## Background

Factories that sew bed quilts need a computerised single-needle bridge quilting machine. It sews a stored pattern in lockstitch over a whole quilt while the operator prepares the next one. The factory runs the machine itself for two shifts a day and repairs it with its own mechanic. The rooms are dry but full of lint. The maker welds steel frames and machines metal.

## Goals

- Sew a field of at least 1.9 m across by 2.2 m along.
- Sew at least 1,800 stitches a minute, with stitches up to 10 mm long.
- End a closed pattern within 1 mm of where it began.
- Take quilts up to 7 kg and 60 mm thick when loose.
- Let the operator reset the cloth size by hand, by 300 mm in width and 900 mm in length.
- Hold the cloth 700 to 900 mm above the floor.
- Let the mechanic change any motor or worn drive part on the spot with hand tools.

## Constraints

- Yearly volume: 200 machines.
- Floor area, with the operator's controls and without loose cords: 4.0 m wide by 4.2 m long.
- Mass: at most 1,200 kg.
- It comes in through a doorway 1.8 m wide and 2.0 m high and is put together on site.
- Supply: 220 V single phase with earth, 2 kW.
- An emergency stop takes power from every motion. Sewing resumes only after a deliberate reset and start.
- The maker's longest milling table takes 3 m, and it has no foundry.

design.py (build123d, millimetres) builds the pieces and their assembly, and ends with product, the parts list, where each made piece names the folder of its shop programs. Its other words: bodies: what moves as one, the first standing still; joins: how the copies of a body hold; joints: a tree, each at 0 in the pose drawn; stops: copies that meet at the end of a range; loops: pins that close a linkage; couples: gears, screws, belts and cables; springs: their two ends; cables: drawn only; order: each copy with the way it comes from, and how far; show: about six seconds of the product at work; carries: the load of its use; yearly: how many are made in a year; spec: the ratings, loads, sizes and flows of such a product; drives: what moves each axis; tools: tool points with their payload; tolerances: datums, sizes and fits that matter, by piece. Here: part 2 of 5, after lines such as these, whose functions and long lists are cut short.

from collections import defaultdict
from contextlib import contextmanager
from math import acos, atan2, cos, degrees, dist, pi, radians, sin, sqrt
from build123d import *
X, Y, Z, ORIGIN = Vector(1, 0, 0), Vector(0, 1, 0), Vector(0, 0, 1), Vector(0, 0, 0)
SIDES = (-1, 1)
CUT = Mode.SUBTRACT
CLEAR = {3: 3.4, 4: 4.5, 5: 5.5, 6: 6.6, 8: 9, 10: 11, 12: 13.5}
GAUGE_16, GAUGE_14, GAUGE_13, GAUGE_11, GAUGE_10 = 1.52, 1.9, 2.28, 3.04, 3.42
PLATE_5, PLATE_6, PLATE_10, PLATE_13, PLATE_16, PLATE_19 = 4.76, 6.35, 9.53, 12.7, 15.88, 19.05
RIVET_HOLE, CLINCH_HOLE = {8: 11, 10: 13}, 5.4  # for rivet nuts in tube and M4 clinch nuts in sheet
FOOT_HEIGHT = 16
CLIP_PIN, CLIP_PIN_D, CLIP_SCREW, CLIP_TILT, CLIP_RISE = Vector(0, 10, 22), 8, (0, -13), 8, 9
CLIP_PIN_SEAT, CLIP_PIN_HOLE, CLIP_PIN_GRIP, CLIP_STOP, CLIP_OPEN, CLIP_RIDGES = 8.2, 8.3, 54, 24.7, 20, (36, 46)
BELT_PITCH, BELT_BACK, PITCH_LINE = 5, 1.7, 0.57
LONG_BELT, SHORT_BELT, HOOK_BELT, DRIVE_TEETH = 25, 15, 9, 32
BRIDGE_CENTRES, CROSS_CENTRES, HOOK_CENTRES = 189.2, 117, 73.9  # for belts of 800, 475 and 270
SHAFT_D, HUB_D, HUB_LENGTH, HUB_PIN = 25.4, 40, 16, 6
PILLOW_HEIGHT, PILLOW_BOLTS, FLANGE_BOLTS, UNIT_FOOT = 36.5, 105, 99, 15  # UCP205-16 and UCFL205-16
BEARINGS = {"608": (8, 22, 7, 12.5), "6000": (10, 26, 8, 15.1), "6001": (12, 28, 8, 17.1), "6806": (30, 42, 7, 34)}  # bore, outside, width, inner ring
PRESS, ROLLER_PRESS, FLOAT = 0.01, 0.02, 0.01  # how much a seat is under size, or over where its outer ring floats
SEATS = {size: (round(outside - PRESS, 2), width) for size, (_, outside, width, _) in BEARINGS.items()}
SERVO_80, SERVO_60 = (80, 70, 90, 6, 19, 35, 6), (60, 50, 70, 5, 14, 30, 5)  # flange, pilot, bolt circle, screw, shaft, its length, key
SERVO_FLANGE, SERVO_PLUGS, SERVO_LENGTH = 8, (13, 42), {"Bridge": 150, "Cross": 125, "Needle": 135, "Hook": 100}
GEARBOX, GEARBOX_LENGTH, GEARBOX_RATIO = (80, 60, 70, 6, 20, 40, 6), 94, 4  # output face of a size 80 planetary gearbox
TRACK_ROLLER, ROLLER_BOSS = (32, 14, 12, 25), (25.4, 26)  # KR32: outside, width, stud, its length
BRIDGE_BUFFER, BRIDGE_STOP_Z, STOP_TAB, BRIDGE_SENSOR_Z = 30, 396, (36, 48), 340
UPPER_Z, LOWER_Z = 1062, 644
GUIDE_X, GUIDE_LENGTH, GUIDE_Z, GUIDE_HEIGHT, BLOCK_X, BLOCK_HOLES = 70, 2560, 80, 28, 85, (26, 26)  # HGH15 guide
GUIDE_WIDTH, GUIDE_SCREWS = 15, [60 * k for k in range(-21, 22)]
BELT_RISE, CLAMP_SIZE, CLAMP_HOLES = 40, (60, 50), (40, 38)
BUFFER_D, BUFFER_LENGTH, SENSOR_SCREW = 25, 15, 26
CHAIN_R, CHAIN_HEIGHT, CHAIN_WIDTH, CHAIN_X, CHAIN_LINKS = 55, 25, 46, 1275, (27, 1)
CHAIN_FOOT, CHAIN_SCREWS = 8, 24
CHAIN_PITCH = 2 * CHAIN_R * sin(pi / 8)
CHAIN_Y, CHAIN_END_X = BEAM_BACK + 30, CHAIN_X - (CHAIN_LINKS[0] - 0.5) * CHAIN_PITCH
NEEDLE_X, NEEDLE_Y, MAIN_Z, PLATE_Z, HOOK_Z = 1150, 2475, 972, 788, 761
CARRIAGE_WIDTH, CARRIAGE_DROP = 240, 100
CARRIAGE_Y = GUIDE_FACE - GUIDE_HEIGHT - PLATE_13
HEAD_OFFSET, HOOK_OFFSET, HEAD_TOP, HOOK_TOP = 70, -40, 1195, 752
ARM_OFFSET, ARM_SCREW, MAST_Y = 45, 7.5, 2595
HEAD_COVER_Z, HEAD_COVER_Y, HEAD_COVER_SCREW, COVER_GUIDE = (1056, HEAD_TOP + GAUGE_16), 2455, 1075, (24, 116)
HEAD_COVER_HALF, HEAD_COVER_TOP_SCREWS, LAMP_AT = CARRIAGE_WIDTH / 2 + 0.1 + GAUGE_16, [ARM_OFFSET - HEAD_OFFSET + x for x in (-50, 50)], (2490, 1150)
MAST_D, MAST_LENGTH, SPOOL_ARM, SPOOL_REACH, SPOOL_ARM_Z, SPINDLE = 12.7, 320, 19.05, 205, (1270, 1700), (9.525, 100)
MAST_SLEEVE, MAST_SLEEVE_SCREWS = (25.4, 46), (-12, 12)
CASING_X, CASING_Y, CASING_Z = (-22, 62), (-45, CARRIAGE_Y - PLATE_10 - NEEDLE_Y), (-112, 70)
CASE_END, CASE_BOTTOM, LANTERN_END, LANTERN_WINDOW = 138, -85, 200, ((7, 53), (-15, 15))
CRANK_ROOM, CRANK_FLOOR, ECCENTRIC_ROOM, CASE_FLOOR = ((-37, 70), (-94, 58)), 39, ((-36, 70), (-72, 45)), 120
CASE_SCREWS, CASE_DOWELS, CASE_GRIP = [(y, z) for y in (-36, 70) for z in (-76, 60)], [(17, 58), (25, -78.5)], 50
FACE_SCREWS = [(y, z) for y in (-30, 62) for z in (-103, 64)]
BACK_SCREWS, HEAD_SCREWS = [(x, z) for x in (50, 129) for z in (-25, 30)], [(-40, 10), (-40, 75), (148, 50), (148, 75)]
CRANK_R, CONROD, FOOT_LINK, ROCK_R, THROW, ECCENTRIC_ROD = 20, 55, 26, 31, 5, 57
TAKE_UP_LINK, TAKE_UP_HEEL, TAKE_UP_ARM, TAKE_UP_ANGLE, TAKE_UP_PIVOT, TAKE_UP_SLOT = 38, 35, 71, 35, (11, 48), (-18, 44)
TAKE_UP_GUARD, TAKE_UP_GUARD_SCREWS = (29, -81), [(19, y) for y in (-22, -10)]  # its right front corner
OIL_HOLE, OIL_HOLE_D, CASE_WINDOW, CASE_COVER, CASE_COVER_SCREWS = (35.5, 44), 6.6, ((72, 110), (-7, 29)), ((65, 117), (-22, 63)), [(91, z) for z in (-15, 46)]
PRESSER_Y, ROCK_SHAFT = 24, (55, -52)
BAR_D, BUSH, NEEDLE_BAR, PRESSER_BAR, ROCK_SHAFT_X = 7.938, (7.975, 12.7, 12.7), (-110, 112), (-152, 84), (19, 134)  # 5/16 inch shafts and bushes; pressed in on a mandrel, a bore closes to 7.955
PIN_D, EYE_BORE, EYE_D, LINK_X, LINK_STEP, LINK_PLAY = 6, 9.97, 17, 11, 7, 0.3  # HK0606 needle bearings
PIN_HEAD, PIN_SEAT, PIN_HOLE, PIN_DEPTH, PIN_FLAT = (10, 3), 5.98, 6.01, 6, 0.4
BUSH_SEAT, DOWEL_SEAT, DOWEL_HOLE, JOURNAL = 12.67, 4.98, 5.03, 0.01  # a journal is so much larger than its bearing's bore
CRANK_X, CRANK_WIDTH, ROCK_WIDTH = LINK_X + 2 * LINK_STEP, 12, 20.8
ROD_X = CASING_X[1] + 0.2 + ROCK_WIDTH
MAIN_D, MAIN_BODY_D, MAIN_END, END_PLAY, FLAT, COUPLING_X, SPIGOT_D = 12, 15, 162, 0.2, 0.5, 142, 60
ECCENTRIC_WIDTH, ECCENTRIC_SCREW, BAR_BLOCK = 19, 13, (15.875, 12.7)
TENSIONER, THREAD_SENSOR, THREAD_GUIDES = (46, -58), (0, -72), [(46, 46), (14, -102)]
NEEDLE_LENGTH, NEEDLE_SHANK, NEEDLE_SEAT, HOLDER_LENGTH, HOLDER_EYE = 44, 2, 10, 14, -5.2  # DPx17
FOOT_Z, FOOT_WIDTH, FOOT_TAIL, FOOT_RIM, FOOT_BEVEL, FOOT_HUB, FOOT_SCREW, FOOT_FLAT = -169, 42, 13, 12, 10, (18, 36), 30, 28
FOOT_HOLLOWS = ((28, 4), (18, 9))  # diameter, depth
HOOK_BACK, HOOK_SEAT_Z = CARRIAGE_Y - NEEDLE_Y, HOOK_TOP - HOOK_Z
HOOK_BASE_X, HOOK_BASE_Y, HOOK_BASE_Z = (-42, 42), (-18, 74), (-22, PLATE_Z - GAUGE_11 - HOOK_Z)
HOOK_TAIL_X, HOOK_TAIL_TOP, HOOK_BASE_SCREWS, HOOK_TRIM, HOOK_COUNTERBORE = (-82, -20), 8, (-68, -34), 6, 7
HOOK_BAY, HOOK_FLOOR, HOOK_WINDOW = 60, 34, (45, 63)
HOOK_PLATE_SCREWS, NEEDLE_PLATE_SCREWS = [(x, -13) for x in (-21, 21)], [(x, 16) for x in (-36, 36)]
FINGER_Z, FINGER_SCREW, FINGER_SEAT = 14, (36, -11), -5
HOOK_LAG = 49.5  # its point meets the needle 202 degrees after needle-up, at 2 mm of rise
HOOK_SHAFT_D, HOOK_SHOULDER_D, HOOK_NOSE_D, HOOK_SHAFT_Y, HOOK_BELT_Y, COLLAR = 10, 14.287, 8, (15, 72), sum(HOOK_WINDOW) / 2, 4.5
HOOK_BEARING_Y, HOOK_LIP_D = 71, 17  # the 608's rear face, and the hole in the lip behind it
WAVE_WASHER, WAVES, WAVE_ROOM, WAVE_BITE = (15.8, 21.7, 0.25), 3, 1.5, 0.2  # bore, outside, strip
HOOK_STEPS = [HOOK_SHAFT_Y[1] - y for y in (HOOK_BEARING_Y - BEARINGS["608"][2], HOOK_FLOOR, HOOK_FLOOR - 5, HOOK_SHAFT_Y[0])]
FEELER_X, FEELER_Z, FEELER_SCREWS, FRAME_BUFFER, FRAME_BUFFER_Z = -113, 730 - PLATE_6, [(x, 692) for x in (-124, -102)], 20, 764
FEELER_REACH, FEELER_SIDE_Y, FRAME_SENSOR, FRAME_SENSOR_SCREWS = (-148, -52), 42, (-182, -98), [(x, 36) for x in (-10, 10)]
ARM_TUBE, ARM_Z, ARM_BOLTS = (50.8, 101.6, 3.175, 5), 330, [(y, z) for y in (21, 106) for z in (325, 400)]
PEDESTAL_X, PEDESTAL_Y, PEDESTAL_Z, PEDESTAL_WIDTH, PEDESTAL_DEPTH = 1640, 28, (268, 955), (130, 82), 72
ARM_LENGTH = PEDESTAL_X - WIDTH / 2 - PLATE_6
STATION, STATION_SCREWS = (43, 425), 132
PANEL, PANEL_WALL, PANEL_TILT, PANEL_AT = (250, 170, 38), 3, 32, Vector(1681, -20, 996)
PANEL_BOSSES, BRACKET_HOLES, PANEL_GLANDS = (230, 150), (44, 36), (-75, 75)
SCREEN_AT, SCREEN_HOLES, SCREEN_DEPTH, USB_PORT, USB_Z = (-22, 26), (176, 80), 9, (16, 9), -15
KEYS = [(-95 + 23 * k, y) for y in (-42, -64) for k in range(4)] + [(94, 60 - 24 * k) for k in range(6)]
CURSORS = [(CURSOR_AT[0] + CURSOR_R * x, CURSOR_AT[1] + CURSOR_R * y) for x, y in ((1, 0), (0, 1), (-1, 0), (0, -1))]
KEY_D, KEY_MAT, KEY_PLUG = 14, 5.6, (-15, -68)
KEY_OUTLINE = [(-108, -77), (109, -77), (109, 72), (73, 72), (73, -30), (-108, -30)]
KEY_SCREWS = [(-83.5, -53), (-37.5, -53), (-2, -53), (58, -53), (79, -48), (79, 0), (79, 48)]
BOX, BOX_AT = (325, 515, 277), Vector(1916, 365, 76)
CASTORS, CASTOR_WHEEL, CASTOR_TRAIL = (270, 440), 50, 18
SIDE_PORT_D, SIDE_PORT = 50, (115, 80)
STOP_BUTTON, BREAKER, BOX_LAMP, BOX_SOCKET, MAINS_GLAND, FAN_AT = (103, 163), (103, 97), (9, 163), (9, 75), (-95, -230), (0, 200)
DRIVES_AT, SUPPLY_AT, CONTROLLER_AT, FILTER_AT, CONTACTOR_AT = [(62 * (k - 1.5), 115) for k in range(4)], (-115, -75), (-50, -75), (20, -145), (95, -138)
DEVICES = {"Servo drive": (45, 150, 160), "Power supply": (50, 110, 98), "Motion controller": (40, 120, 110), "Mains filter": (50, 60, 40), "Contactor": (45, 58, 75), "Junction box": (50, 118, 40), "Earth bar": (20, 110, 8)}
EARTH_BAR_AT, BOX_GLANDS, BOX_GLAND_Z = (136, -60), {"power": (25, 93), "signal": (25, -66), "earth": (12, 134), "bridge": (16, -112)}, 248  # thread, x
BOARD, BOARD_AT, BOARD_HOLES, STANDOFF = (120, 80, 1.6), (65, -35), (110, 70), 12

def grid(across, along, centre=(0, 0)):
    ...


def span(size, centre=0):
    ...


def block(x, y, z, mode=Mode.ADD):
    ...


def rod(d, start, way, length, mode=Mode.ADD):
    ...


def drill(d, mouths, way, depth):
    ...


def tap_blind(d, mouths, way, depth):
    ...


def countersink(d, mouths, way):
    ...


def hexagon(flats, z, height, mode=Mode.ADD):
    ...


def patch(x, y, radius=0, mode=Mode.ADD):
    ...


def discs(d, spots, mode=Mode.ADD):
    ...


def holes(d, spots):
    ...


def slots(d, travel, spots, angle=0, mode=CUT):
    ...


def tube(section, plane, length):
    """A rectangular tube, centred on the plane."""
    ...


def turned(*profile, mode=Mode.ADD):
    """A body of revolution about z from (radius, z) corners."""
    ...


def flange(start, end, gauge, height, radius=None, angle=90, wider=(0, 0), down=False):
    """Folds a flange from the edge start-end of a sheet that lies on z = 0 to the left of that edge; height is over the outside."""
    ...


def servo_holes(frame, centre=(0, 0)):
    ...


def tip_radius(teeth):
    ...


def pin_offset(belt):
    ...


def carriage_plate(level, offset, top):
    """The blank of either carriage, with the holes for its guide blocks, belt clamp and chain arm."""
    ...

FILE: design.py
def make_hook_carriage():
    with BuildPart() as plate:
        carriage_plate(LOWER_Z, HOOK_OFFSET, HOOK_TOP)
        tap_blind(6, [(x - HOOK_OFFSET, HOOK_TOP - LOWER_Z, PLATE_13 / 2) for x in HOOK_BASE_SCREWS], -Y, 14)
        drill(6, [(x - HOOK_OFFSET, z - LOWER_Z, 0) for x, z in FEELER_SCREWS], Z, PLATE_13)
    return plate.part


def make_clamp_spacer():
    with BuildPart() as plate:
        with BuildSketch():
            RectangleRounded(*CLAMP_SIZE, 3)
            holes(CLEAR[5], grid(*CLAMP_HOLES))
        extrude(amount=PLATE_10)
    return plate.part


def make_chain_arm():
    with BuildPart() as arm:
        with BuildSketch():
            patch(span(30), (0, CHAIN_Y + CHAIN_WIDTH / 2 - CARRIAGE_Y), 4)
            holes(CLEAR[5], [(x, PLATE_13 / 2) for x in span(2 * ARM_SCREW)])
            holes(CLEAR[6], [(0, MAST_Y - CARRIAGE_Y)])
        extrude(amount=PLATE_6)
        countersink(4, [(0, y, PLATE_6) for y in span(CHAIN_SCREWS, CHAIN_Y - CARRIAGE_Y)], -Z)
    return arm.part


def make_head_cover():
    half, top = HEAD_COVER_HALF - 2 * GAUGE_16, HEAD_COVER_Z[1] - HEAD_COVER_Z[0] - 2 * GAUGE_16
    low, depth = HEAD_COVER_Z[0], CARRIAGE_Y + PLATE_13 - HEAD_COVER_Y
    with BuildPart() as cover:
        block(span(2 * half), (0, top), (0, GAUGE_16))
        flange((half, 0), (half, top), GAUGE_16, depth, wider=(0, 1.2))
        flange((half, top), (-half, top), GAUGE_16, depth, wider=(1.2, 1.2))
        flange((-half, top), (-half, 0), GAUGE_16, depth, wider=(1.2, 0))
        drill(5, [(-CARRIAGE_WIDTH, HEAD_COVER_SCREW - low, depth - PLATE_13 / 2)], X, 2 * CARRIAGE_WIDTH)
        drill(5, [(-x, top, depth - PLATE_13 / 2) for x in HEAD_COVER_TOP_SCREWS], Y, 5)
        block(span(44, HEAD_OFFSET - ARM_OFFSET), (top, top + 5), (depth - 66, depth), CUT)  # notch for chain arm and cables
        drill(CLEAR[10], [(half, LAMP_AT[1] - low, LAMP_AT[0] - HEAD_COVER_Y)], X, 5)
        drill(CLEAR[4], [(*COVER_GUIDE, 0)], Z, GAUGE_16)
    return cover.part


def make_thread_mast():
    with BuildPart() as mast:
        rod(MAST_D, ORIGIN, Z, MAST_LENGTH)
        tap_blind(6, [ORIGIN], Z, 16)
    return mast.part


def make_mast_sleeve():
    with BuildPart() as sleeve:
        Cylinder(MAST_SLEEVE[0] / 2, MAST_SLEEVE[1])
        Hole((MAST_D + 0.1) / 2)
        drill(6, [(0, 0, z) for z in MAST_SLEEVE_SCREWS], Y, MAST_SLEEVE[0])
    return sleeve.part


def make_spool_arm():
    with BuildPart() as arm:
        block((-SPOOL_REACH - 12, 14), span(SPOOL_ARM), span(SPOOL_ARM))
        drill(MAST_D + 0.1, [(0, 0, SPOOL_ARM / 2)], -Z, SPOOL_ARM)
        drill(CLEAR[4], [(-SPOOL_REACH, 0, SPOOL_ARM / 2)], -Z, SPOOL_ARM)
        drill(6, [(14, 0, 0)], -X, 14)
    return arm.part


def make_spool_dish():
    with BuildPart() as dish:
        with BuildSketch():
            Circle(55)
            holes(CLEAR[4], [(0, 0)])
        extrude(amount=GAUGE_16)
    return dish.part


def make_spool_spindle():
    with BuildPart() as spindle:
        rod(SPINDLE[0], ORIGIN, Z, SPINDLE[1])
        tap_blind(4, [ORIGIN], Z, 11)
    return spindle.part


# Sewing head

def make_head_plate():
    with BuildPart() as plate:
        with BuildSketch():
            patch((-49, 157), (-45, 84), 4)
            holes(7.5, HEAD_SCREWS)  # play to centre the needle
        extrude(amount=PLATE_10)
        countersink(6, [(x, z, 0) for x, z in BACK_SCREWS], Z)
    return plate.part


def make_head_casing():
    left, right = CASING_X
    seat, seat_depth = SEATS["6001"]
    with BuildPart() as casing:
        with BuildSketch(Plane.YZ.offset(left)):
            patch(CASING_Y, CASING_Z, 6)
        extrude(amount=right - left)
        with BuildSketch(Plane.YZ.offset(left)):
            patch(*CRANK_ROOM, 10)
        extrude(amount=LINK_X + LINK_STEP - left, mode=CUT)
        with BuildSketch(Plane.YZ.offset(left)) as room:  # the take-up's pivot stands on a rib under the roof
            patch(*CRANK_ROOM, 10)
            slots(13, 30, [(TAKE_UP_PIVOT[0], TAKE_UP_PIVOT[1] + 15)], 90)
            fillet(room.vertices().filter_by(lambda v: v.Y > TAKE_UP_PIVOT[1] + 5 and abs(v.X - TAKE_UP_PIVOT[0]) < 7), 8.5)
        extrude(amount=CRANK_FLOOR - left, mode=CUT)
        drill(PIN_SEAT, [(LINK_X + LINK_STEP, *TAKE_UP_PIVOT)], X, PIN_DEPTH + 2)
        with BuildSketch(Plane.XZ.offset(-CASING_Y[0])):
            with Locations((LINK_X + 1.5 * LINK_STEP, sum(TAKE_UP_SLOT) / 2)):
                SlotOverall(TAKE_UP_SLOT[1] - TAKE_UP_SLOT[0], 9, rotation=90)
        extrude(amount=-18, mode=CUT)
        drill(22, [(CRANK_FLOOR, 0, 0)], X, right - CRANK_FLOOR)
        drill(seat, [(right, 0, 0)], -X, seat_depth)
        drill(BUSH_SEAT, [(right, *ROCK_SHAFT)], -X, right - CRANK_FLOOR)
        drill(BUSH_SEAT, [(0, y, CASING_Z[1]) for y in (0, PRESSER_Y)], -Z, CASING_Z[1] - CASING_Z[0])
        drill(OIL_HOLE_D, [(CRANK_X + CRANK_WIDTH / 2, CASING_Y[0], z) for z in (0, CRANK_R)], Y, 10)  # the key's ways to the crank
        drill(OIL_HOLE_D, [(OIL_HOLE[0], CASING_Y[0], OIL_HOLE[1])], Y, 10)
        tap_blind(4, [(*spot, CASING_Z[1]) for spot in TAKE_UP_GUARD_SCREWS], -Z, 8)
        drill(DOWEL_SEAT, [(right, *spot) for spot in CASE_DOWELS], -X, 9)
        tap_blind(6, [(right, *spot) for spot in CASE_SCREWS], -X, 12)
        tap_blind(4, [(left, *spot) for spot in FACE_SCREWS], X, 9)
        tap_blind(6, [(x, CASING_Y[1], z) for x, z in BACK_SCREWS[:2]], -Y, 12)
        tap_blind(4, [(x, CASING_Y[0], z) for x, z in (TENSIONER, *THREAD_GUIDES)], Y, 9)
        drill(4, [(THREAD_SENSOR[0], CASING_Y[0], THREAD_SENSOR[1])], Y, 10)
    return casing.part


def make_face_cover():
    with BuildPart() as cover:
        with BuildSketch():
            patch(CASING_Y, CASING_Z, 6)
            holes(5, FACE_SCREWS)
        extrude(amount=PLATE_5)
    return cover.part


def make_take_up_guard():  # its left side is open for threading
    fold, width, low, top = 2 * GAUGE_16, 18, TAKE_UP_SLOT[0] - 2, CASING_Z[1] - GAUGE_16
    screws = [(TAKE_UP_GUARD[0] - x, top, y - TAKE_UP_GUARD[1]) for x, y in TAKE_UP_GUARD_SCREWS]
    with BuildPart() as guard:
        with BuildSketch() as strip:
            patch((fold, width), (low, top))
            fillet(strip.vertices().group_by(Axis.Y)[0].sort_by(Axis.X)[-1], 5)
        extrude(amount=GAUGE_16)
        flange((fold, top), (fold, low), GAUGE_16, CASING_Y[0] - TAKE_UP_GUARD[1] - 1)
        flange((width, top), (fold, top), GAUGE_16, screws[1][2] + 7)
        drill(CLEAR[4], screws, Y, 5)
    return guard.part


def make_inspection_cover():  # behind it the foot's eccentric is timed and its rod is greased
    with BuildPart() as cover:
        with BuildSketch():
            patch(*CASE_COVER, 3)
            holes(CLEAR[4], CASE_COVER_SCREWS)
        extrude(amount=GAUGE_16)
    return cover.part


def make_eccentric_case():
    left = CASING_X[1]
    _, outside, seat_depth, _ = BEARINGS["6001"]
    with BuildPart() as case:
        with BuildSketch(Plane.YZ.offset(left)):
            patch(CASING_Y, (CASE_BOTTOM, CASING_Z[1]), 6)
            holes(CLEAR[6], CASE_SCREWS)
            holes(22, [(0, 0)])
            holes(BUSH_SEAT, [ROCK_SHAFT])
        extrude(amount=CASE_END - left)
        with BuildSketch(Plane.YZ.offset(left)):
            patch(*ECCENTRIC_ROOM, 16)
        extrude(amount=CASE_FLOOR - left, mode=CUT)
        with BuildSketch(Plane.XZ.offset(-CASING_Y[0])):
            patch(*CASE_WINDOW, 5)
        extrude(amount=-10, mode=CUT)
        tap_blind(4, [(x, CASING_Y[0], z) for x, z in CASE_COVER_SCREWS], Y, 9)
        drill(outside + FLOAT, [(CASE_FLOOR, 0, 0)], X, seat_depth)
        drill(DOWEL_HOLE, [(left, *spot) for spot in CASE_DOWELS], X, 9)
        drill(11, [(CASE_END, *spot) for spot in CASE_SCREWS], -X, CASE_END - left - CASE_GRIP)
        drill(SPIGOT_D, [(CASE_END, 0, 0)], -X, 3.5)
        tap_blind(6, [(CASE_END, *spot) for spot in servo_holes(SERVO_80)], -X, 12)
        tap_blind(6, [(x, CASING_Y[1], z) for x, z in BACK_SCREWS[2:]], -Y, 12)
    return case.part


def make_coupling_housing():
    length, size = LANTERN_END - CASE_END, SERVO_80[0]
    with BuildPart() as housing:
        with BuildSketch(Plane.YZ):
            RectangleRounded(size, size, 6)
            holes(7, servo_holes(SERVO_80))
        extrude(amount=length)
        rod(SPIGOT_D - 0.08, ORIGIN, -X, 3)
        drill(48, [(-3, 0, 0)], X, length + 3)
        drill(SERVO_80[1] + 0.08, [(length, 0, 0)], -X, 4)  # pilot of the 80 mm servo flange
        with BuildSketch(Plane.XZ):
            patch(*LANTERN_WINDOW, 6)
        extrude(amount=size, mode=CUT)
    return housing.part


MAIN_FLATS = [(MAIN_D / 2, (-1, CRANK_WIDTH)), (MAIN_BODY_D / 2, span(12, ROD_X + ECCENTRIC_SCREW - CRANK_X)), (MAIN_D / 2, span(20, MAIN_END - CRANK_X - 8))]


def make_main_shaft():
    first, second, end = CASING_X[1] - CRANK_X, CASE_FLOOR - CRANK_X - END_PLAY, MAIN_END - CRANK_X
    r, body = (MAIN_D + JOURNAL) / 2, MAIN_BODY_D / 2 - 0.01
    with BuildPart() as shaft:
        turned((0, 0), (r - 0.5, 0), (r, 0.5), (r, first), (body, first), (body, second), (r, second), (r, end - 0.5), (r - 0.5, end), (0, end))
        for radius, z in MAIN_FLATS:  # set screw flats
            block((radius - FLAT, radius + 1), span(10), z, CUT)
    return shaft.part


def make_crank():
    with BuildPart() as crank:
        with BuildSketch() as web:
            Circle(28)
            patch(span(60), (-9, 30), mode=CUT)
            patch(span(26), (-10, CRANK_R + 8))
            fillet(web.vertices().filter_by(lambda v: v.Y > -9.5), 4.5)
            holes(MAIN_D + 0.03, [(0, 0)])
            holes(PIN_HOLE, [(0, CRANK_R)])
        extrude(amount=CRANK_WIDTH)
        drill(5, [(0, CRANK_R, CRANK_WIDTH / 2)], -X, 14)
        drill(6, [(0, 0, CRANK_WIDTH / 2)], -X, 14)
    return crank.part


def headed_pin(length):
    r, (head, high) = PIN_D / 2, PIN_HEAD
    turned((0, -length), (r - 0.5, -length), (r, 0.5 - length), (r, 0), (head / 2, 0), (head / 2, high), (0, high))


def make_link_pin():  # pressed in over a gauge that leaves the link its end play
    with BuildPart() as pin:
        headed_pin(LINK_STEP + PIN_DEPTH)
    return pin.part


CRANK_PIN_FLAT = span(6, -2 * LINK_STEP - CRANK_WIDTH / 2)


def make_crank_pin():  # it lies at its full diameter through the crank's whole width
    with BuildPart() as pin:
        headed_pin(2 * LINK_STEP + CRANK_WIDTH)
        block((PIN_D / 2 - PIN_FLAT, PIN_D), span(PIN_D), CRANK_PIN_FLAT, CUT)
    return pin.part


def link(centres, bore=EYE_BORE, eye=EYE_D):
    with BuildPart() as part:
        with BuildSketch() as outline:
            discs(eye, [(0, 0)])
            discs(EYE_D, [(centres, 0)])
            patch((0, centres), span(9))
            fillet(outline.vertices().filter_by(lambda v: abs(v.Y) > 1), 3)
            holes(bore, [(0, 0)])
            holes(EYE_BORE, [(centres, 0)])
        extrude(amount=PLATE_6)
    return part.part


def make_needle_rod():
    return link(CONROD)


def make_take_up_link():
    return link(TAKE_UP_LINK)


def make_foot_link():
    return link(FOOT_LINK)


def make_eccentric_rod():
    return link(ECCENTRIC_ROD, SEATS["6806"][0], 54)


def make_take_up_lever():
    with BuildPart() as lever:
        with BuildSketch():
            discs(EYE_D, [(0, 0)])
            SlotCenterPoint((TAKE_UP_HEEL / 2, 0), (TAKE_UP_HEEL, 0), 13)
            with Locations(Rot(0, 0, TAKE_UP_ANGLE)):
                SlotCenterPoint((TAKE_UP_ARM / 2, 0), (TAKE_UP_ARM, 0), 7)
                holes(2.5, [(TAKE_UP_ARM, 0)])
            holes(EYE_BORE, [(0, 0)])
            holes(PIN_SEAT, [(TAKE_UP_HEEL, 0)])
        extrude(amount=PLATE_6)
    return lever.part


def make_bar_block():
    with BuildPart() as part:
        Box(2 * LINK_X, *BAR_BLOCK)
        drill(8, [(0, 0, 10)], -Z, 20)
        drill(5, [ORIGIN], -X, LINK_X)
        drill(PIN_SEAT, [ORIGIN], X, LINK_X)
    return part.part


def make_needle_bar():
    with BuildPart() as bar:
        rod(BAR_D, ORIGIN, Z, NEEDLE_BAR[1] - NEEDLE_BAR[0])
        tap_blind(4, [ORIGIN], Z, 9)  # in the soft core, for the needle holder's stud
    return bar.part


def make_presser_bar():
    with BuildPart() as bar:
        rod(BAR_D, ORIGIN, Z, PRESSER_BAR[1] - PRESSER_BAR[0])
        block(span(BAR_D), (BAR_D / 2 - PIN_FLAT, BAR_D), (0, FOOT_FLAT), CUT)  # the flat keeps the foot round the needle at any height
    return bar.part


def make_rock_shaft():
    with BuildPart() as shaft:
        rod(BAR_D, (ROCK_SHAFT_X[0], 0, 0), X, ROCK_SHAFT_X[1] - ROCK_SHAFT_X[0])
        for x in (LINK_X + LINK_STEP, ROD_X - ROCK_WIDTH):  # set screw flats
            block(span(10, x + ROCK_WIDTH / 2), span(10), (BAR_D / 2 - FLAT, BAR_D), CUT)
    return shaft.part


def make_rock_crank():
    with BuildPart() as crank:
        with BuildSketch() as outline:
            Polygon((-10, -10), (4, -10), (ROCK_R + 7, -6), (ROCK_R + 7, 6), (4, 10), (-10, 10), align=None)
            fillet(outline.vertices(), 4)
            holes(8, [(0, 0)])
            holes(PIN_SEAT, [(ROCK_R, 0)])
        extrude(amount=ROCK_WIDTH)
        drill(5, [(0, 0, ROCK_WIDTH / 2)], -X, 11)
    return crank.part


def make_eccentric():
    bore, _, width, ring = BEARINGS["6806"]
    with BuildPart() as eccentric:
        turned((0, 0), (bore / 2 - 0.5, 0), ((bore + JOURNAL) / 2, 0.5), ((bore + JOURNAL) / 2, width), (ring / 2 - 0.5, width), (ring / 2 - 0.5, ECCENTRIC_WIDTH), (0, ECCENTRIC_WIDTH))
        drill(MAIN_BODY_D, [(0, -THROW, 0)], Z, ECCENTRIC_WIDTH)
        drill(6, [(0, -THROW, ECCENTRIC_SCREW)], -X, ring)
    return eccentric.part


def make_presser_foot():  # a bowl that rides on to the wadding; it is set on its bar to come down to between 3 and 15 over the plate
    with BuildPart() as foot:
        with BuildSketch():
            SlotCenterPoint((0, FOOT_TAIL / 2), (0, FOOT_TAIL), FOOT_WIDTH)
        extrude(amount=FOOT_RIM)
        chamfer(foot.edges().group_by(Axis.Z)[0], FOOT_BEVEL)
        rod(FOOT_HUB[0], (0, PRESSER_Y, FOOT_RIM), Z, FOOT_HUB[1] - FOOT_RIM)
        for d, depth in FOOT_HOLLOWS:
            drill(d, [(0, 0, FOOT_RIM)], -Z, depth)
        drill(8, [(0, PRESSER_Y, 0)], Z, FOOT_HUB[1])
        drill(6.6, [ORIGIN], Z, FOOT_RIM)
        drill(4, [(0, PRESSER_Y, FOOT_SCREW)], Y, 10)
    return foot.part


# Hook unit

def make_hook_base():  # its slots centre the hook under the needle, by more than a belt's tooth
    (left, right), (front, rear), (low, top) = HOOK_BASE_X, HOOK_BASE_Y, HOOK_BASE_Z
    seat, seat_depth = SEATS["6000"]
    end, screws = HOOK_BACK + PLATE_13 + 3, [(x, HOOK_BACK + PLATE_13 / 2) for x in HOOK_BASE_SCREWS]
    with BuildPart() as base:
        with BuildSketch(Plane.XY.offset(low)) as plan:
            patch(HOOK_BASE_X, (front, HOOK_WINDOW[0]))
            patch((left, 15), (front, rear))
            patch(HOOK_TAIL_X, (HOOK_WINDOW[1], end))
            fillet([plan.vertices().sort_by_distance(corner)[0] for corner in ((left, HOOK_WINDOW[1]), (HOOK_TAIL_X[1], rear))], 8.5)
            slots(HOOK_WINDOW[1] - HOOK_WINDOW[0], 60, [(15, HOOK_BELT_Y)])
        extrude(amount=top - low)
        with BuildSketch(Plane.XY.offset(HOOK_TAIL_TOP)):  # the tail passes under the rear clips
            patch((HOOK_TAIL_X[0], right), (front, end))
            patch(HOOK_BASE_X, HOOK_BASE_Y, mode=CUT)
        extrude(amount=top, mode=CUT)
        block(span(HOOK_BAY), (front, HOOK_FLOOR), HOOK_BASE_Z, CUT)
        block(HOOK_TAIL_X, (HOOK_BACK, end), (low, HOOK_SEAT_Z), CUT)  # seat on the carriage's milled edge
        block((0, right), (front, FINGER_SEAT), (FINGER_Z, top), CUT)
        for d, depth in ((CLEAR[6], top - low), (11, HOOK_COUNTERBORE)):
            with BuildSketch(Plane.XY.offset(HOOK_TAIL_TOP)):
                slots(d, HOOK_TRIM, screws, mode=Mode.ADD)
            extrude(amount=-depth, mode=CUT)
        drill(HOOK_LIP_D, [ORIGIN], Y, rear)
        drill(BEARINGS["608"][1] + FLOAT, [ORIGIN], Y, HOOK_BEARING_Y + WAVE_ROOM)
        drill(seat, [(0, HOOK_FLOOR, 0)], Y, seat_depth)
        drill(5, [(x, HOOK_FLOOR, z) for x, z in HOOK_PLATE_SCREWS], Y, HOOK_BELT_Y - HOOK_FLOOR)
        tap_blind(3, [(x, y, top) for x, y in NEEDLE_PLATE_SCREWS], -Z, 7)
        tap_blind(3, [(*FINGER_SCREW, FINGER_Z)], -Z, 7)
    return base.part


HOOK_FLATS = [(HOOK_SHAFT_D / 2, span(10, HOOK_SHAFT_Y[1] - HOOK_BELT_Y)), (HOOK_NOSE_D / 2, span(12, HOOK_STEPS[3] - 5))]


def make_hook_shaft():
    step, shoulder, neck, end = HOOK_STEPS
    tail, r, rim, nose = (BEARINGS["608"][0] + JOURNAL / 2) / 2, (HOOK_SHAFT_D + JOURNAL) / 2, HOOK_SHOULDER_D / 2, HOOK_NOSE_D / 2 - 0.01
    with BuildPart() as shaft:
        turned((0, 0), (tail - 0.5, 0), (tail, 0.5), (tail, step), (r - 0.3, step), (r, step + 0.3), (r, shoulder), (rim, shoulder), (rim, neck), (nose, neck), (nose, end - 0.5), (nose - 0.5, end), (0, end))
        for radius, z in HOOK_FLATS:  # set screw flats
            block((radius - FLAT, radius + 1), span(10), z, CUT)
    return shaft.part


def make_hook_collar():  # between the front bearing and the pulley
    return make_ring(HOOK_SHAFT_D + 0.1, 14, COLLAR)


def make_hook_motor_plate():  # its slots tension the belt, and it keeps the front bearing in its seat
    motor = (0, -HOOK_CENTRES)
    with BuildPart() as plate:
        with BuildSketch():
            patch(span(HOOK_BAY - 1), (motor[1], 18), 4)
            patch(span(68), span(72, motor[1]), 4)
            holes(23, [(0, 0)])
            holes(SERVO_60[1] + 0.4, [motor])
            holes(SERVO_60[3], servo_holes(SERVO_60, motor))
            slots(CLEAR[5], 3, HOOK_PLATE_SCREWS, 90)
        extrude(amount=PLATE_6)
    return plate.part


def make_needle_plate():
    with BuildPart() as plate:
        with BuildSketch():
            patch(span(90), (-32, HOOK_BEARING_Y + 2), 9)
            holes(3.5, [(0, 0)])
        extrude(amount=GAUGE_11)
        countersink(3, [(x, y, GAUGE_11) for x, y in NEEDLE_PLATE_SCREWS], -Z)
    return plate.part


def make_basket_retainer():  # the thread passes between its nose and the basket's notch
    with BuildPart() as retainer:
        with BuildSketch():
            patch((-1.5, FINGER_SCREW[0] + 5), span(8, FINGER_SCREW[1]), 1.4)
            patch(span(3), (-12, -2.8), 1.4)
            holes(CLEAR[3], [FINGER_SCREW])
        extrude(amount=GAUGE_11)
    return retainer.part


def make_feeler_arm():  # its sensor and side buffer meet the left ledge before the hook does, wherever it is set; its front buffer backs up the front bridge sensor
    radius, rise = 8, FRAME_BUFFER_Z - FEELER_Z
    fold = radius + PLATE_6
    left, front, rear = FEELER_REACH[0] + fold, FEELER_REACH[1] + fold, HOOK_BACK - fold
    right, side = 2 * FEELER_X - left, span(30, FEELER_SIDE_Y)
    with BuildPart() as arm:
        with BuildSketch():
            patch((left, right), (front, rear))
            patch((FRAME_SENSOR[0] - 20, right), (front + 10, 0), 6)
            patch(span(40, FRAME_SENSOR[0]), (FRAME_SENSOR[1], 0), 6)
            holes(4, [(FRAME_SENSOR[0] + x, FRAME_SENSOR[1] + y) for x, y in FRAME_SENSOR_SCREWS])
        extrude(amount=PLATE_6)
        flange((left, front), (right, front), PLATE_6, rise + FRAME_BUFFER / 2, radius)
        flange((left, side[1]), (left, side[0]), PLATE_6, rise + FRAME_BUFFER / 2, radius)
        fillet(arm.edges().group_by(Axis.Z)[-1].filter_by(lambda edge: edge.length < 2 * PLATE_6), 12)
        flange((right, rear), (left, rear), PLATE_6, 50, radius, down=True)
        drill(6, [(FEELER_X, FEELER_REACH[1], rise)], Y, PLATE_6)
        drill(6, [(FEELER_REACH[0], FEELER_SIDE_Y, rise)], X, PLATE_6)
        drill(CLEAR[6], [(x, HOOK_BACK, z - FEELER_Z) for x, z in FEELER_SCREWS], -Y, PLATE_6)
    return arm.part


# Panel and control box

def make_pedestal_flange():
    with BuildPart() as plate:
        with BuildSketch():
            patch((9, 118), (-58, 84), 5)
            holes(CLEAR[8], [(y, z - ARM_Z) for y, z in ARM_BOLTS])
        extrude(amount=PLATE_6)
    return plate.part


def make_pedestal_arm():
    with BuildPart() as arm:
        tube(ARM_TUBE, Plane.YZ, ARM_LENGTH)
        drill(6.6, [(0, 0, -ARM_TUBE[1] / 2)], Z, ARM_TUBE[2])  # weld vent
    return arm.part


def make_pedestal_post():
    height, fold = PEDESTAL_Z[1] - PEDESTAL_Z[0], 2 * GAUGE_13
    corners = [(-fold, 0), (-fold, height), (fold - PEDESTAL_WIDTH[1], height), (fold - PEDESTAL_WIDTH[0], 0)]
    with BuildPart() as post:
        with BuildSketch():
            Polygon(*corners, align=None)
            patch(span(54, -STATION[0]), (560, 602), 2, CUT)
            patch(span(46, -STATION[0]), (500, 516), 2, CUT)
            holes(CLINCH_HOLE, [(-STATION[0], z) for z in span(STATION_SCREWS, STATION[1])])
        extrude(amount=GAUGE_13)
        flange(*corners[:2], GAUGE_13, PEDESTAL_DEPTH)
        flange(*corners[2:], GAUGE_13, PEDESTAL_DEPTH)
    return post.part


def bracket_fold():
    """How far up the panel's back its bracket folds, so that the upright leg lies inside the post's web."""
    tilt, under = radians(PANEL_TILT), PANEL[2] + GAUGE_13 + 2 * PLATE_5
    return (PEDESTAL_Y + GAUGE_13 - PLATE_5 - PANEL_AT.Y - under * sin(tilt)) / cos(tilt)


def make_panel_bracket():
    with BuildPart() as bracket:
        with BuildSketch():
            patch(span(64), (-70, 0))
            holes(4, grid(*BRACKET_HOLES, (0, -40)))
        extrude(amount=PLATE_5)
        flange((32, 0), (-32, 0), PLATE_5, 80, angle=90 + PANEL_TILT, down=True)
    return bracket.part


def make_panel_shell():
    width, height, depth = PANEL
    with BuildPart() as shell:
        with BuildSketch(Plane.XY.offset(-depth)):
            RectangleRounded(width, height, 8)
        extrude(amount=depth, taper=1)
        fillet(shell.edges().group_by(Axis.Z)[-1], 3)
        with BuildSketch(Plane.XY.offset(-depth)):
            RectangleRounded(width - 2 * PANEL_WALL, height - 2 * PANEL_WALL, 5)
        extrude(amount=depth - PANEL_WALL, taper=1, mode=CUT)
        fillet(shell.edges().filter_by_position(Axis.Z, -PANEL_WALL - 0.01, -PANEL_WALL + 0.01), 1)
        with BuildSketch():
            patch(span(156, SCREEN_AT[0]), span(88, SCREEN_AT[1]), 2)
            discs(KEY_D + 1, KEYS + CURSORS)
        extrude(amount=-PANEL_WALL, mode=CUT)
        for spots, reach in ((grid(*SCREEN_HOLES, SCREEN_AT), SCREEN_DEPTH), (KEY_SCREWS, PANEL_WALL + KEY_MAT), (grid(*PANEL_BOSSES), 8.6)):  # bosses
            with BuildSketch(Plane.XY.offset(-PANEL_WALL)):
                discs(7, spots)
            extrude(amount=PANEL_WALL - reach, taper=1)
            drill(2.3, [(x, y, -reach) for x, y in spots], Z, 6.9)
        block((-width / 2, PANEL_WALL + 1 - width / 2), span(USB_PORT[0], SCREEN_AT[1]), span(USB_PORT[1], USB_Z), CUT)  # USB-A port for pattern files
    return shell.part

def make_panel_back():
    with BuildPart() as back:
        with BuildSketch():
            RectangleRounded(*PANEL[:2], 8)
            holes(CLEAR[3], grid(*PANEL_BOSSES))
            holes(CLEAR[4], grid(*BRACKET_HOLES, (0, bracket_fold() - 40)))
            holes(12.4, [(x, -45) for x in PANEL_GLANDS])
        extrude(amount=GAUGE_13)
    return back.part


def make_key_mat():
    with BuildPart() as mat:
        with BuildSketch() as sheet:
            Polygon(*KEY_OUTLINE, align=None)
            fillet(sheet.vertices(), 3)
            holes(7.4, KEY_SCREWS)
        extrude(amount=KEY_MAT)
        with Locations(*[(x, y, KEY_MAT) for x, y in KEYS + CURSORS]):
            Cone(KEY_D / 2, KEY_D / 2 - 0.3, PANEL_WALL + 2, align=(Align.CENTER, Align.CENTER, Align.MIN))
        with Locations(*KEYS, *CURSORS):  # each key hangs on a thin web over its 5 mm switch
            Cone(KEY_D / 2 + 1.6, KEY_D / 2 + 1.2, KEY_MAT - 0.8, align=(Align.CENTER, Align.CENTER, Align.MIN), mode=CUT)
            Cone(5.4, 5, 5.3, align=(Align.CENTER, Align.CENTER, Align.MIN), mode=CUT)
    return mat.part


def make_key_board():
    with BuildPart() as board:
        with BuildSketch() as outline:
            Polygon(*KEY_OUTLINE, align=None)
            fillet(outline.vertices(), 3)
            holes(3.2, KEY_SCREWS)
        extrude(amount=BOARD[2])
    return board.part


def make_interface_board():
    with BuildPart() as board:
        with BuildSketch():
            RectangleRounded(*BOARD[:2], 3)
            holes(3.2, grid(*BOARD_HOLES))
        extrude(amount=BOARD[2])
    return board.part


def device_feet(name, centre=(0, 0)):
    return [(centre[0], y) for y in span(DEVICES[name][1] + 14, centre[1])]


BOX_DEVICES = [*(("Servo drive", spot) for spot in DRIVES_AT), ("Power supply", SUPPLY_AT), ("Motion controller", CONTROLLER_AT), ("Mains filter", FILTER_AT), ("Contactor", CONTACTOR_AT), ("Earth bar", EARTH_BAR_AT)]
EARTH_SCREW, FAN_HOLES = (-55, -195), (71.5, 71.5)
FAN_SCREWS = grid(*FAN_HOLES)
BOX_SCREWS = [EARTH_SCREW, *(foot for name, spot in BOX_DEVICES for foot in device_feet(name, spot))]


def make_box_body():
    half, fold = BOX[0] / 2 - GAUGE_13, BOX[1] / 2 - 2 * GAUGE_13
    with BuildPart() as body:
        with BuildSketch():
            Rectangle(2 * half, 2 * fold)
            holes(CLEAR[10], grid(*CASTORS))
            holes(16.4, [MAINS_GLAND])
            holes(CLINCH_HOLE, BOX_SCREWS)
            holes(4.2, grid(*BOARD_HOLES, BOARD_AT))
        extrude(amount=GAUGE_13)
        for side in SIDES:
            flange((side * half, side * fold), (-side * half, side * fold), GAUGE_13, BOX[2])
        with BuildSketch(Plane.XZ.offset(BOX[1] / 2)):
            slots(7, 52, [(-98, 48 + 22 * k) for k in range(9)], mode=Mode.ADD)
            discs(22.4, [STOP_BUTTON, BOX_LAMP, BOX_SOCKET])  # 22 mm panel devices
            patch(span(37, BREAKER[0]), span(46, BREAKER[1]), 1)
            discs(CLEAR[4], [(BREAKER[0], z) for z in span(64, BREAKER[1])])
        extrude(amount=-GAUGE_13, mode=CUT)
        with BuildSketch(Plane.XZ.offset(-BOX[1] / 2)):  # fan grille
            slots(6, 48, [(FAN_AT[0], FAN_AT[1] + 10 * k) for k in range(-2, 3)], mode=Mode.ADD)
            discs(CLINCH_HOLE, grid(*FAN_HOLES, FAN_AT))  # 80 mm fan
            for d, x in BOX_GLANDS.values():
                discs(d + 0.4, [(x, BOX_GLAND_Z)])
        extrude(amount=GAUGE_13, mode=CUT)
    return body.part


def make_box_side():
    top = BOX[2] - 2 * GAUGE_13
    with BuildPart() as side:
        block(span(BOX[1]), (0, top - 4), (0, GAUGE_13))
        block(span(BOX[1] - 6), (0, top), (0, GAUGE_13))
        flange((BOX[1] / 2 - 3, top), (3 - BOX[1] / 2, top), GAUGE_13, 16)
        drill(SIDE_PORT_D, [(*SIDE_PORT, 0)], Z, GAUGE_13)  # spare cable port
    return side.part


# Standard parts

def shank(d, length):
    tip = min(0.12 * d, 0.6)
    turned((0, -length), (d / 2 - tip, -length), (d / 2, tip - length), (d / 2, 0), (0, 0))


def make_cap_screw(d, length):
    head, key = {3: (5.5, 2.5), 4: (7, 3), 5: (8.5, 4), 6: (10, 5), 8: (13, 6)}[d]
    with BuildPart() as screw:
        shank(d, length)
        rod(head, ORIGIN, Z, d)
        hexagon(key, 0.45 * d, d, CUT)
    return screw.part


def make_button_screw(d, length):
    with BuildPart() as screw:
        shank(d, length)
        turned((0, 0), (0.95 * d, 0), (0.95 * d, 0.12 * d), (0.45 * d, 0.55 * d), (0, 0.55 * d))
        hexagon({3: 2, 4: 2.5, 5: 3}[d], 0.2 * d, d, CUT)
    return screw.part


def make_countersunk_screw(d, length):
    with BuildPart() as screw:
        shank(d, length)
        turned((0, -0.62 * d), (d / 2, -0.62 * d), (1.12 * d, 0), (0, 0))
        hexagon({3: 2, 4: 2.5, 6: 4}[d], -0.5 * d, d, CUT)
    return screw.part


def make_hex_bolt(d, length):
    flats, head = {8: (13, 5.3), 10: (16, 6.4), 12: (18, 7.5)}[d]
    with BuildPart() as bolt:
        shank(d, length)
        hexagon(flats, 0, head)
    return bolt.part


def make_set_screw(d, length):
    with BuildPart() as screw:
        shank(d, length)
        hexagon(d / 2, -0.39 * length, length, CUT)
    return screw.part


def make_tapping_screw(d, length):
    with BuildPart() as screw:
        turned((0, -length), (0.3, -length), (d / 2, 2.3 - length), (d / 2, 0), (2.75, 0), (2.75, 1.4), (1.8, 2.4), (0, 2.4))
        for sizes in ((3, 0.7), (0.7, 3)):
            block(span(sizes[0]), span(sizes[1]), (1, 3), CUT)
    return screw.part


def make_shoulder_screw(d, length):
    thread, tail, head, high, key = 10, 16, 18, 8, 6
    with BuildPart() as screw:
        shank(thread, length + tail)
        rod(d - 0.03, ORIGIN, -Z, length)
        rod(head, ORIGIN, Z, high)
        hexagon(key, 0.4 * high, high, CUT)
    return screw.part


def make_nut(d):
    flats, height = {4: (7, 3.2), 5: (8, 4.7), 10: (16, 8.4), 12: (18, 6), 16: (24, 8), 25: (32, 6)}[d]
    with BuildPart() as nut:
        hexagon(flats, 0, height)
        drill(d, [ORIGIN], Z, height)
    return nut.part


def make_lock_nut():
    with BuildPart() as nut:
        hexagon(16, 0, 8.4)
        turned((0, 8.4), (7.5, 8.4), (7.5, 10), (6.4, 11.4), (0, 11.4))
        drill(10, [ORIGIN], Z, 12)
    return nut.part


def make_clinch_nut():
    with BuildPart() as nut:
        turned((2, -0.9), (CLINCH_HOLE / 2, -0.9), (CLINCH_HOLE / 2, 0), (3.95, 0), (3.95, 2), (2, 2))
    return nut.part


def make_rivet_nut(d):
    r, length = RIVET_HOLE[d] / 2, 2 * d + 1
    with BuildPart() as nut:
        turned((d / 2 + 0.3, 0), (r, 0), (r, -length), (d / 2, -length), (d / 2, -d), (d / 2 + 0.3, -d))
    return nut.part


def make_earth_lug():
    with BuildPart() as lug:
        rod(9, ORIGIN, Z, 1)
        block((0, 16), span(4), (0, 1))
        rod(4.4, (8, 0, 2.6), X, 8)
        drill(4.3, [ORIGIN], Z, 1)
    return lug.part


def make_ring(bore, outside, length):
    with BuildPart() as ring:
        rod(outside, ORIGIN, Z, length)
        drill(bore, [ORIGIN], Z, length)
    return ring.part


def make_wave_washer():  # it presses on the 608's outer ring and takes the end play out of the hook shaft
    bore, outside, strip = WAVE_WASHER
    swing, steps = (WAVE_ROOM + WAVE_BITE - strip) / 2, 8 * WAVES
    with BuildPart() as washer:
        for half in (0, 180):
            for angle in (half + 180 * k / steps for k in range(steps + 1)):
                with BuildSketch(Plane.XZ.rotated((0, 0, angle))):
                    patch((bore / 2, outside / 2), span(strip, WAVE_ROOM / 2 + swing * cos(radians(WAVES * angle))))
            loft()
    return washer.part


def make_pin(d, length):
    with BuildPart() as pin:
        rod(d, ORIGIN, Z, length)
        chamfer(pin.edges().filter_by(GeomType.CIRCLE), 0.1 * d)
    return pin.part


def make_clip_pin():
    r, end = CLIP_PIN_D / 2, CLIP_PIN_GRIP + 3
    with BuildPart() as pin:
        turned((0, -2.5), (6, -2.5), (6, 0), (r, 0), (r, end - 0.6), (r - 0.6, end), (0, end))
        turned((3, CLIP_PIN_GRIP), (r, CLIP_PIN_GRIP), (r, CLIP_PIN_GRIP + 0.75), (3, CLIP_PIN_GRIP + 0.75), mode=CUT)  # groove for DIN 6799 6
    return pin.part


def make_e_clip():
    with BuildPart() as clip:
        with BuildSketch():
            Circle(6)
            holes(6, [(0, 0)])
            patch((0, 6), span(5.2), mode=CUT)
        extrude(amount=0.7)
    return clip.part


def make_stud(d, length):
    with BuildPart() as stud:
        shank(d, length)
    return stud.part


def make_bearing_ring(size, inner):
    bore, outside, width, ring = BEARINGS[size]
    return make_ring(bore, ring, width) if inner else make_ring(ring + 0.1, outside, width)


def make_gland(d):
    flats, high, bore = {12: (15, 22, 8), 16: (19, 25, 10), 25: (29, 30, 15)}[d]
    with BuildPart() as gland:
        turned((0, -8), (d / 2, -8), (d / 2, 0), (0.4 * flats, 0), (0.4 * flats, 5.5), (0.56 * flats, 5.5), (0.56 * flats, high - 6), (0.4 * flats, high), (0, high))
        hexagon(flats, 0, 3.5)
        drill(bore, [(0, 0, -8)], Z, high + 8)
    return gland.part


# Bought units

def make_levelling_foot():
    with BuildPart() as foot:
        shank(16, 45)
        hexagon(24, 0, 10)
        rod(80, (0, 0, 10), Z, FOOT_HEIGHT - 10)
    return foot.part


def make_buffer():
    with BuildPart() as buffer:
        shank(8, 12)
        rod(BUFFER_D, ORIGIN, Z, BUFFER_LENGTH)
    return buffer.part


def make_bridge_buffer():
    with BuildPart() as buffer:
        shank(8, 12)
        rod(BRIDGE_BUFFER, ORIGIN, Z, BRIDGE_BUFFER)
    return buffer.part


def make_frame_buffer():
    with BuildPart() as buffer:
        shank(6, 10)
        rod(FRAME_BUFFER, ORIGIN, Z, FRAME_BUFFER)
    return buffer.part


def make_frame_sensor():
    """It looks up, over the origin."""
    with BuildPart() as sensor:
        with BuildSketch():
            patch(span(40), (-20, 48), 3)
            holes(CLEAR[4], FRAME_SENSOR_SCREWS)
        extrude(amount=20)
        drill(8, [(*spot, 20) for spot in FRAME_SENSOR_SCREWS], -Z, 10)
    return sensor.part


def make_track_roller_stud():
    _, width, stud, length = TRACK_ROLLER
    with BuildPart() as axle:
        shank(stud, length)
        turned((0, 0), (12.5, 0), (12.5, 0.55), (8.45, 0.55), (8.45, width + 0.65), (12.5, width + 0.65), (12.5, width + 1.2), (0, width + 1.2))
        hexagon(6, width - 5, width, CUT)
    return axle.part


def make_limit_sensor(high):
    with BuildPart() as sensor:
        with BuildSketch():
            patch((-11, 46), span(24), 3)
            slots(CLEAR[4], 18, [(SENSOR_SCREW, 0)])
        extrude(amount=3)
        rod(18, ORIGIN, Z, high)
    return sensor.part


def make_servo(frame, length):
    """Flange face on z = 0, body toward -z, plugs toward +y."""
    size, pilot, _, screw, shaft, _, _ = frame
    with BuildPart() as case:
        with BuildSketch():
            RectangleRounded(size, size, 5)
            holes(CLEAR[screw], servo_holes(frame))
        extrude(amount=-SERVO_FLANGE)
        with BuildSketch():
            Rectangle(size, size)
            holes(0.52 * size, grid(size, size))
        extrude(amount=26 - length)
        rod(size - 6, ORIGIN, -Z, length)  # encoder cap
        rod(pilot, ORIGIN, Z, 3)
        for z in SERVO_PLUGS:  # encoder, power
            block(span(20), (0, size / 2 + 12), span(16, z - length))
        drill(shaft + 0.2, [(0, 0, 3)], -Z, 16)
        drill(size / 2 + 0.6, [(0, 0, -11.9)], -Z, length - 44.8)
    return case.part


def make_servo_rotor(frame, length):
    size, _, _, _, shaft, reach, key = frame
    with BuildPart() as rotor:
        rod(size / 2, (0, 0, -12), -Z, length - 45)
        rod(shaft - 0.02, (0, 0, -12), Z, reach + 12)
        block((-shaft / 2 - 0.4 * key, 0), span(key), (reach - 22, reach - 2))
    return rotor.part


def keyed_bore(frame, z):
    shaft, key = frame[4], frame[6]
    drill(shaft, [(0, 0, z[0])], Z, z[1] - z[0])
    block((-shaft / 2 - 0.46 * key, 0), span(key + 0.02), z, CUT)


def make_gearbox():
    """Output face on z = 0, motor toward -z."""
    size, pilot, _, screw, shaft, _, _ = GEARBOX
    with BuildPart() as case:
        rod(size, ORIGIN, -Z, GEARBOX_LENGTH)
        with BuildSketch(Plane.XY.offset(-GEARBOX_LENGTH)):
            RectangleRounded(size + 2, size + 2, 5)
        extrude(amount=34)
        rod(pilot, ORIGIN, Z, 3)
        drill(shaft + 0.2, [(0, 0, 3)], -Z, 16)
        drill(size / 2 + 0.6, [(0, 0, -11.9)], -Z, GEARBOX_LENGTH - 17.8)
        drill(30, [(0, 0, -GEARBOX_LENGTH)], Z, 8)
        drill(SERVO_80[1] + 0.08, [(0, 0, -GEARBOX_LENGTH)], Z, 4)
        drill(screw, [(*spot, 0) for spot in servo_holes(GEARBOX)], -Z, 12)
        drill(screw, [(*spot, -GEARBOX_LENGTH) for spot in servo_holes(SERVO_80)], Z, 14)
    return case.part


def make_gearbox_output():
    return make_servo_rotor(GEARBOX, 88)


def make_gearbox_input():
    with BuildPart() as hub:
        rod(GEARBOX[0] / 2, (0, 0, 6 - GEARBOX_LENGTH), Z, 32.8)
        keyed_bore(SERVO_80, (-GEARBOX_LENGTH, 36 - GEARBOX_LENGTH))
    return hub.part


def make_pulley(teeth, belt, servo=None, bore=SHAFT_D):
    """The belt's middle lies on z = 0; a pinned pulley has its hub toward +z."""
    tip, half = tip_radius(teeth), belt / 2 + 1.5
    with BuildPart() as pulley:
        with BuildSketch():
            Circle(tip)
            with PolarLocations(tip - 0.55, teeth):
                Circle(1.6, mode=CUT)
        extrude(amount=half, both=True)
        for side in SIDES:
            rod(2 * tip + 6, (0, 0, side * half), side * Z, 1.5)
        if servo:
            keyed_bore(servo, span(60))
        elif bore == SHAFT_D:
            rod(HUB_D, (0, 0, half + 1.5), Z, HUB_LENGTH)
            drill(HUB_PIN, [(-HUB_D, 0, pin_offset(belt))], X, 2 * HUB_D)
        if not servo:
            drill(bore + 0.04, [(0, 0, -50)], Z, 100)
        if servo or bore != SHAFT_D:
            drill(4, [ORIGIN], X, tip + 1)
    return pulley.part


def make_belt(teeth, centres, width):
    """Drawn by its back, which lies on the pulleys' tips; the first pulley is at the origin, the second on +x."""
    with BuildPart() as belt:
        with BuildSketch():
            for grow, mode in ((BELT_BACK, Mode.ADD), (0, CUT)):
                first, second = (tip_radius(n) + grow for n in teeth)
                turn = acos((first - second) / centres)
                a, b = (first * cos(turn), first * sin(turn)), (centres + second * cos(turn), second * sin(turn))
                with BuildLine():
                    Line(a, b)
                    ThreePointArc(b, (centres + second, 0), (b[0], -b[1]))
                    Line((b[0], -b[1]), (a[0], -a[1]))
                    ThreePointArc((a[0], -a[1]), (-first, 0), a)
                make_face(mode=mode)
        extrude(amount=width / 2, both=True)
    return belt.part


def make_belt_clamp():
    with BuildPart() as plate:
        with BuildSketch():
            RectangleRounded(*CLAMP_SIZE, 2)
            holes(5, grid(*CLAMP_HOLES))
        extrude(amount=10)
        block(span(CLAMP_SIZE[0]), span(LONG_BELT + 1), (0, BELT_BACK), CUT)
    return plate.part


def insert_seat():
    drill(38.4, [(0, 0, -30)], Z, 60)
    drill(44.1, [(0, 0, -5.05)], Z, 10.1)


def make_pillow_block():
    with BuildPart() as housing:
        with BuildSketch():
            Circle(34)
            patch(span(68), (-PILLOW_HEIGHT, 0))
        extrude(amount=11, both=True)
        block(span(140), (-PILLOW_HEIGHT, UNIT_FOOT - PILLOW_HEIGHT), span(38))
        drill(CLEAR[12], [(x, 0, 0) for x in span(PILLOW_BOLTS)], -Y, PILLOW_HEIGHT)
        insert_seat()
    return housing.part


def make_flange_bearing():
    with BuildPart() as housing:
        with BuildSketch(Plane.XY.offset(-16)) as oval:
            Polygon((-80, 0), (0, -38), (80, 0), (0, 38), align=None)
            fillet(oval.vertices().filter_by(lambda v: abs(v.X) > 1), 12)
        extrude(amount=UNIT_FOOT)
        rod(64, (0, 0, -16), Z, 27)
        drill(CLEAR[12], [(x, 0, 0) for x in span(FLANGE_BOLTS)], -Z, 16)
        insert_seat()
    return housing.part


def make_bearing_insert():
    with BuildPart() as ring:
        turned((SHAFT_D / 2 + 0.02, -14), (19, -14), (19, -5), (22, -5), (22, 5), (19, 5), (19, 20), (SHAFT_D / 2 + 0.02, 20))
        drill(6, [(0, 0, 15.5)], X, 20)
    return ring.part


def guide_section(play):
    patch(span(GUIDE_WIDTH + play), (0, 15 + play / 2))
    for side in SIDES:
        patch(span(4 - play, side * GUIDE_WIDTH / 2), span(4 - play, 9), mode=CUT)


def make_guide_rail():
    mouths = [(x, 0, 15) for x in GUIDE_SCREWS]
    with BuildPart() as rail:
        with BuildSketch(Plane.YZ):
            guide_section(0)
        extrude(amount=GUIDE_LENGTH / 2, both=True)
        drill(CLEAR[4], mouths, -Z, 15)
        drill(7.5, mouths, -Z, 5.3)
    return rail.part


def make_guide_block():
    with BuildPart() as runner:
        block(span(40), span(34), (4.3, GUIDE_HEIGHT))
        block(span(61), span(33), (4.3, GUIDE_HEIGHT - 4))  # end caps with wipers
        with BuildSketch(Plane.YZ):
            guide_section(0.08)
        extrude(amount=40, both=True, mode=CUT)
        drill(4, [(x, y, GUIDE_HEIGHT) for x, y in grid(*BLOCK_HOLES)], -Z, 6.5)
    return runner.part


def make_cable_chain():
    """The bend's centre is at the origin, both runs go toward -x."""
    lower, upper = ([(-(k + 1) * CHAIN_PITCH, side * CHAIN_R) for k in range(count)] for side, count in zip(SIDES, CHAIN_LINKS))
    pins = lower[::-1] + [(CHAIN_R * sin(k * pi / 4), -CHAIN_R * cos(k * pi / 4)) for k in range(5)] + upper
    links = [Pos((a[0] + b[0]) / 2, (a[1] + b[1]) / 2) * Rot(0, 0, degrees(atan2(b[1] - a[1], b[0] - a[0]))) for a, b in zip(pins, pins[1:])]
    with BuildPart() as chain:
        with BuildSketch(*[Plane.XY.offset(z) for z in span(CHAIN_WIDTH - 4)]):
            discs(CHAIN_HEIGHT - 0.4, pins)
            with Locations(*links):
                Rectangle(CHAIN_PITCH, CHAIN_HEIGHT - 4)
            holes(8, pins)
        extrude(amount=2, both=True)
        with BuildSketch():
            with Locations(*links), GridLocations(0, CHAIN_HEIGHT - 3, 1, 2):
                Rectangle(14, 3)
            with Locations(links[0] * Pos(0, CHAIN_HEIGHT / 2)):
                Rectangle(20, 10, mode=CUT)
        extrude(amount=CHAIN_WIDTH / 2 - 3, both=True)
        drill(CLEAR[4], [(CHAIN_END_X - CHAIN_X, -CHAIN_R, z) for z in span(CHAIN_SCREWS)], -Y, CHAIN_HEIGHT)
    return chain.part


def make_chain_end():
    """The moving end's bracket, with its foot on z = 0."""
    pin = (CHAIN_X - CHAIN_LINKS[1] * CHAIN_PITCH - NEEDLE_X - ARM_OFFSET, CHAIN_FOOT + CHAIN_HEIGHT / 2)
    with BuildPart() as bracket:
        with BuildSketch(*[Plane.XZ.offset(y) for y in span(CHAIN_WIDTH + 2.2)]):
            patch((-15, 15), (0, pin[1]))
            patch((-15, pin[0]), span(CHAIN_HEIGHT - 4, pin[1]))
            discs(CHAIN_HEIGHT - 0.4, [pin])
            holes(8, [pin])
        extrude(amount=1, both=True)
        block(span(30), span(CHAIN_WIDTH + 1), (0, CHAIN_FOOT))
        drill(4, [(0, y, 0) for y in span(CHAIN_SCREWS)], Z, CHAIN_FOOT)
    return bracket.part


def make_grommet(d, wall):
    r = d / 2
    with BuildPart() as grommet:
        turned((0.8 * r, -3), (r + 2, -3), (r + 2, 0), (r, 0), (r, wall), (r + 0.8, wall), (r - 1, wall + 3), (0.8 * r, wall + 3))
    return grommet.part


def make_blanking_grommet():
    with BuildPart() as grommet:
        add(make_grommet(SIDE_PORT_D, GAUGE_13))
        rod(SIDE_PORT_D - 1, ORIGIN, Z, 1.5)
    return grommet.part


def make_coupling():
    with BuildPart() as coupling:
        turned((0, 0), (20, 0), (20, 17), (18, 17), (18, 27), (20, 27), (20, 46), (0, 46))
        drill(MAIN_D + 0.04, [ORIGIN], Z, 46)
        keyed_bore(SERVO_80, (22, 46))
        drill(6, [(0, 0, 11), (0, 0, 37)], X, 20)
    return coupling.part


def make_needle():
    with BuildPart() as needle:
        turned((0, -NEEDLE_LENGTH), (0.1, -NEEDLE_LENGTH), (0.6, 3 - NEEDLE_LENGTH), (0.6, -16), (NEEDLE_SHANK / 2, -14), (NEEDLE_SHANK / 2, 0), (0, 0))
        block(span(0.45), span(2), span(1.4, 4.2 - NEEDLE_LENGTH), CUT)
    return needle.part


def make_needle_holder():
    with BuildPart() as holder:
        rod(7.8, ORIGIN, Z, HOLDER_LENGTH)
        rod(4, (0, 0, HOLDER_LENGTH), Z, 7)
        block(span(4), (HOLDER_EYE - 1.8, 0), (0, 2))
        drill(1.6, [(0, HOLDER_EYE, 0)], Z, 2)  # thread guide
        drill(NEEDLE_SHANK + 0.02, [ORIGIN], Z, NEEDLE_SEAT)  # DPx17 shank
        drill(3, [(0, 0, NEEDLE_SEAT / 2)], X, BAR_D)
    return holder.part


def make_oil_plug():
    with BuildPart() as stopper:
        turned((0, -7), (OIL_HOLE_D / 2 - 0.5, -7), (OIL_HOLE_D / 2 + 0.1, -6), (OIL_HOLE_D / 2 + 0.1, 0), (6, 0), (5, 2.5), (0, 2.5))
    return stopper.part


def make_mast_cap():
    with BuildPart() as cap:
        rod(MAST_D + 3, (0, 0, 2), -Z, 16)
        fillet(cap.edges().group_by(Axis.Z)[-1], 2)
        drill(MAST_D - 0.4, [ORIGIN], -Z, 14)
    return cap.part


def make_work_lamp():
    """Its stud points to -z, and its neck hangs toward -y."""
    neck = [Vector(0, y, z) for y, z in ((0, 10), (0, 36), (-130, 56), (-168, 33))]
    aim = (neck[-1] - neck[-2]).normalized()
    with BuildPart() as lamp:
        shank(10, 12)
        rod(16, ORIGIN, Z, 10)
        with BuildLine():
            FilletPolyline(*neck, radius=20)
        with BuildSketch(Plane.XY.offset(10)):
            Circle(4)
        sweep()
        with Locations(Plane(neck[-1], z_dir=aim)):
            Cone(7, 15, 65, align=(Align.CENTER, Align.CENTER, Align.MIN))
    return lamp.part


def make_rotary_hook():
    """Axis along z, the needle passes at z = 0; the point runs 0.05 behind it."""
    with BuildPart() as hook:
        turned((4, -28), (9, -28), (9, -14), (22, -14), (22, -0.65), (19.6, -0.65), (19.6, -2.95), (20.8, -2.95), (20.8, -5.05), (19.6, -5.05), (19.6, -12), (4, -12))
        with BuildSketch(Plane.YZ.rotated((0, 0, HOOK_LAG))):  # the throat leaves the hook's point
            Polygon((-15, 0), (-15, -8), (13, -8), (13, -3), (-2, -0.8), (-2, 0), align=None)
        extrude(amount=25, mode=CUT)
        drill(4, [(0, 0, -21)], X, 10)
    return hook.part
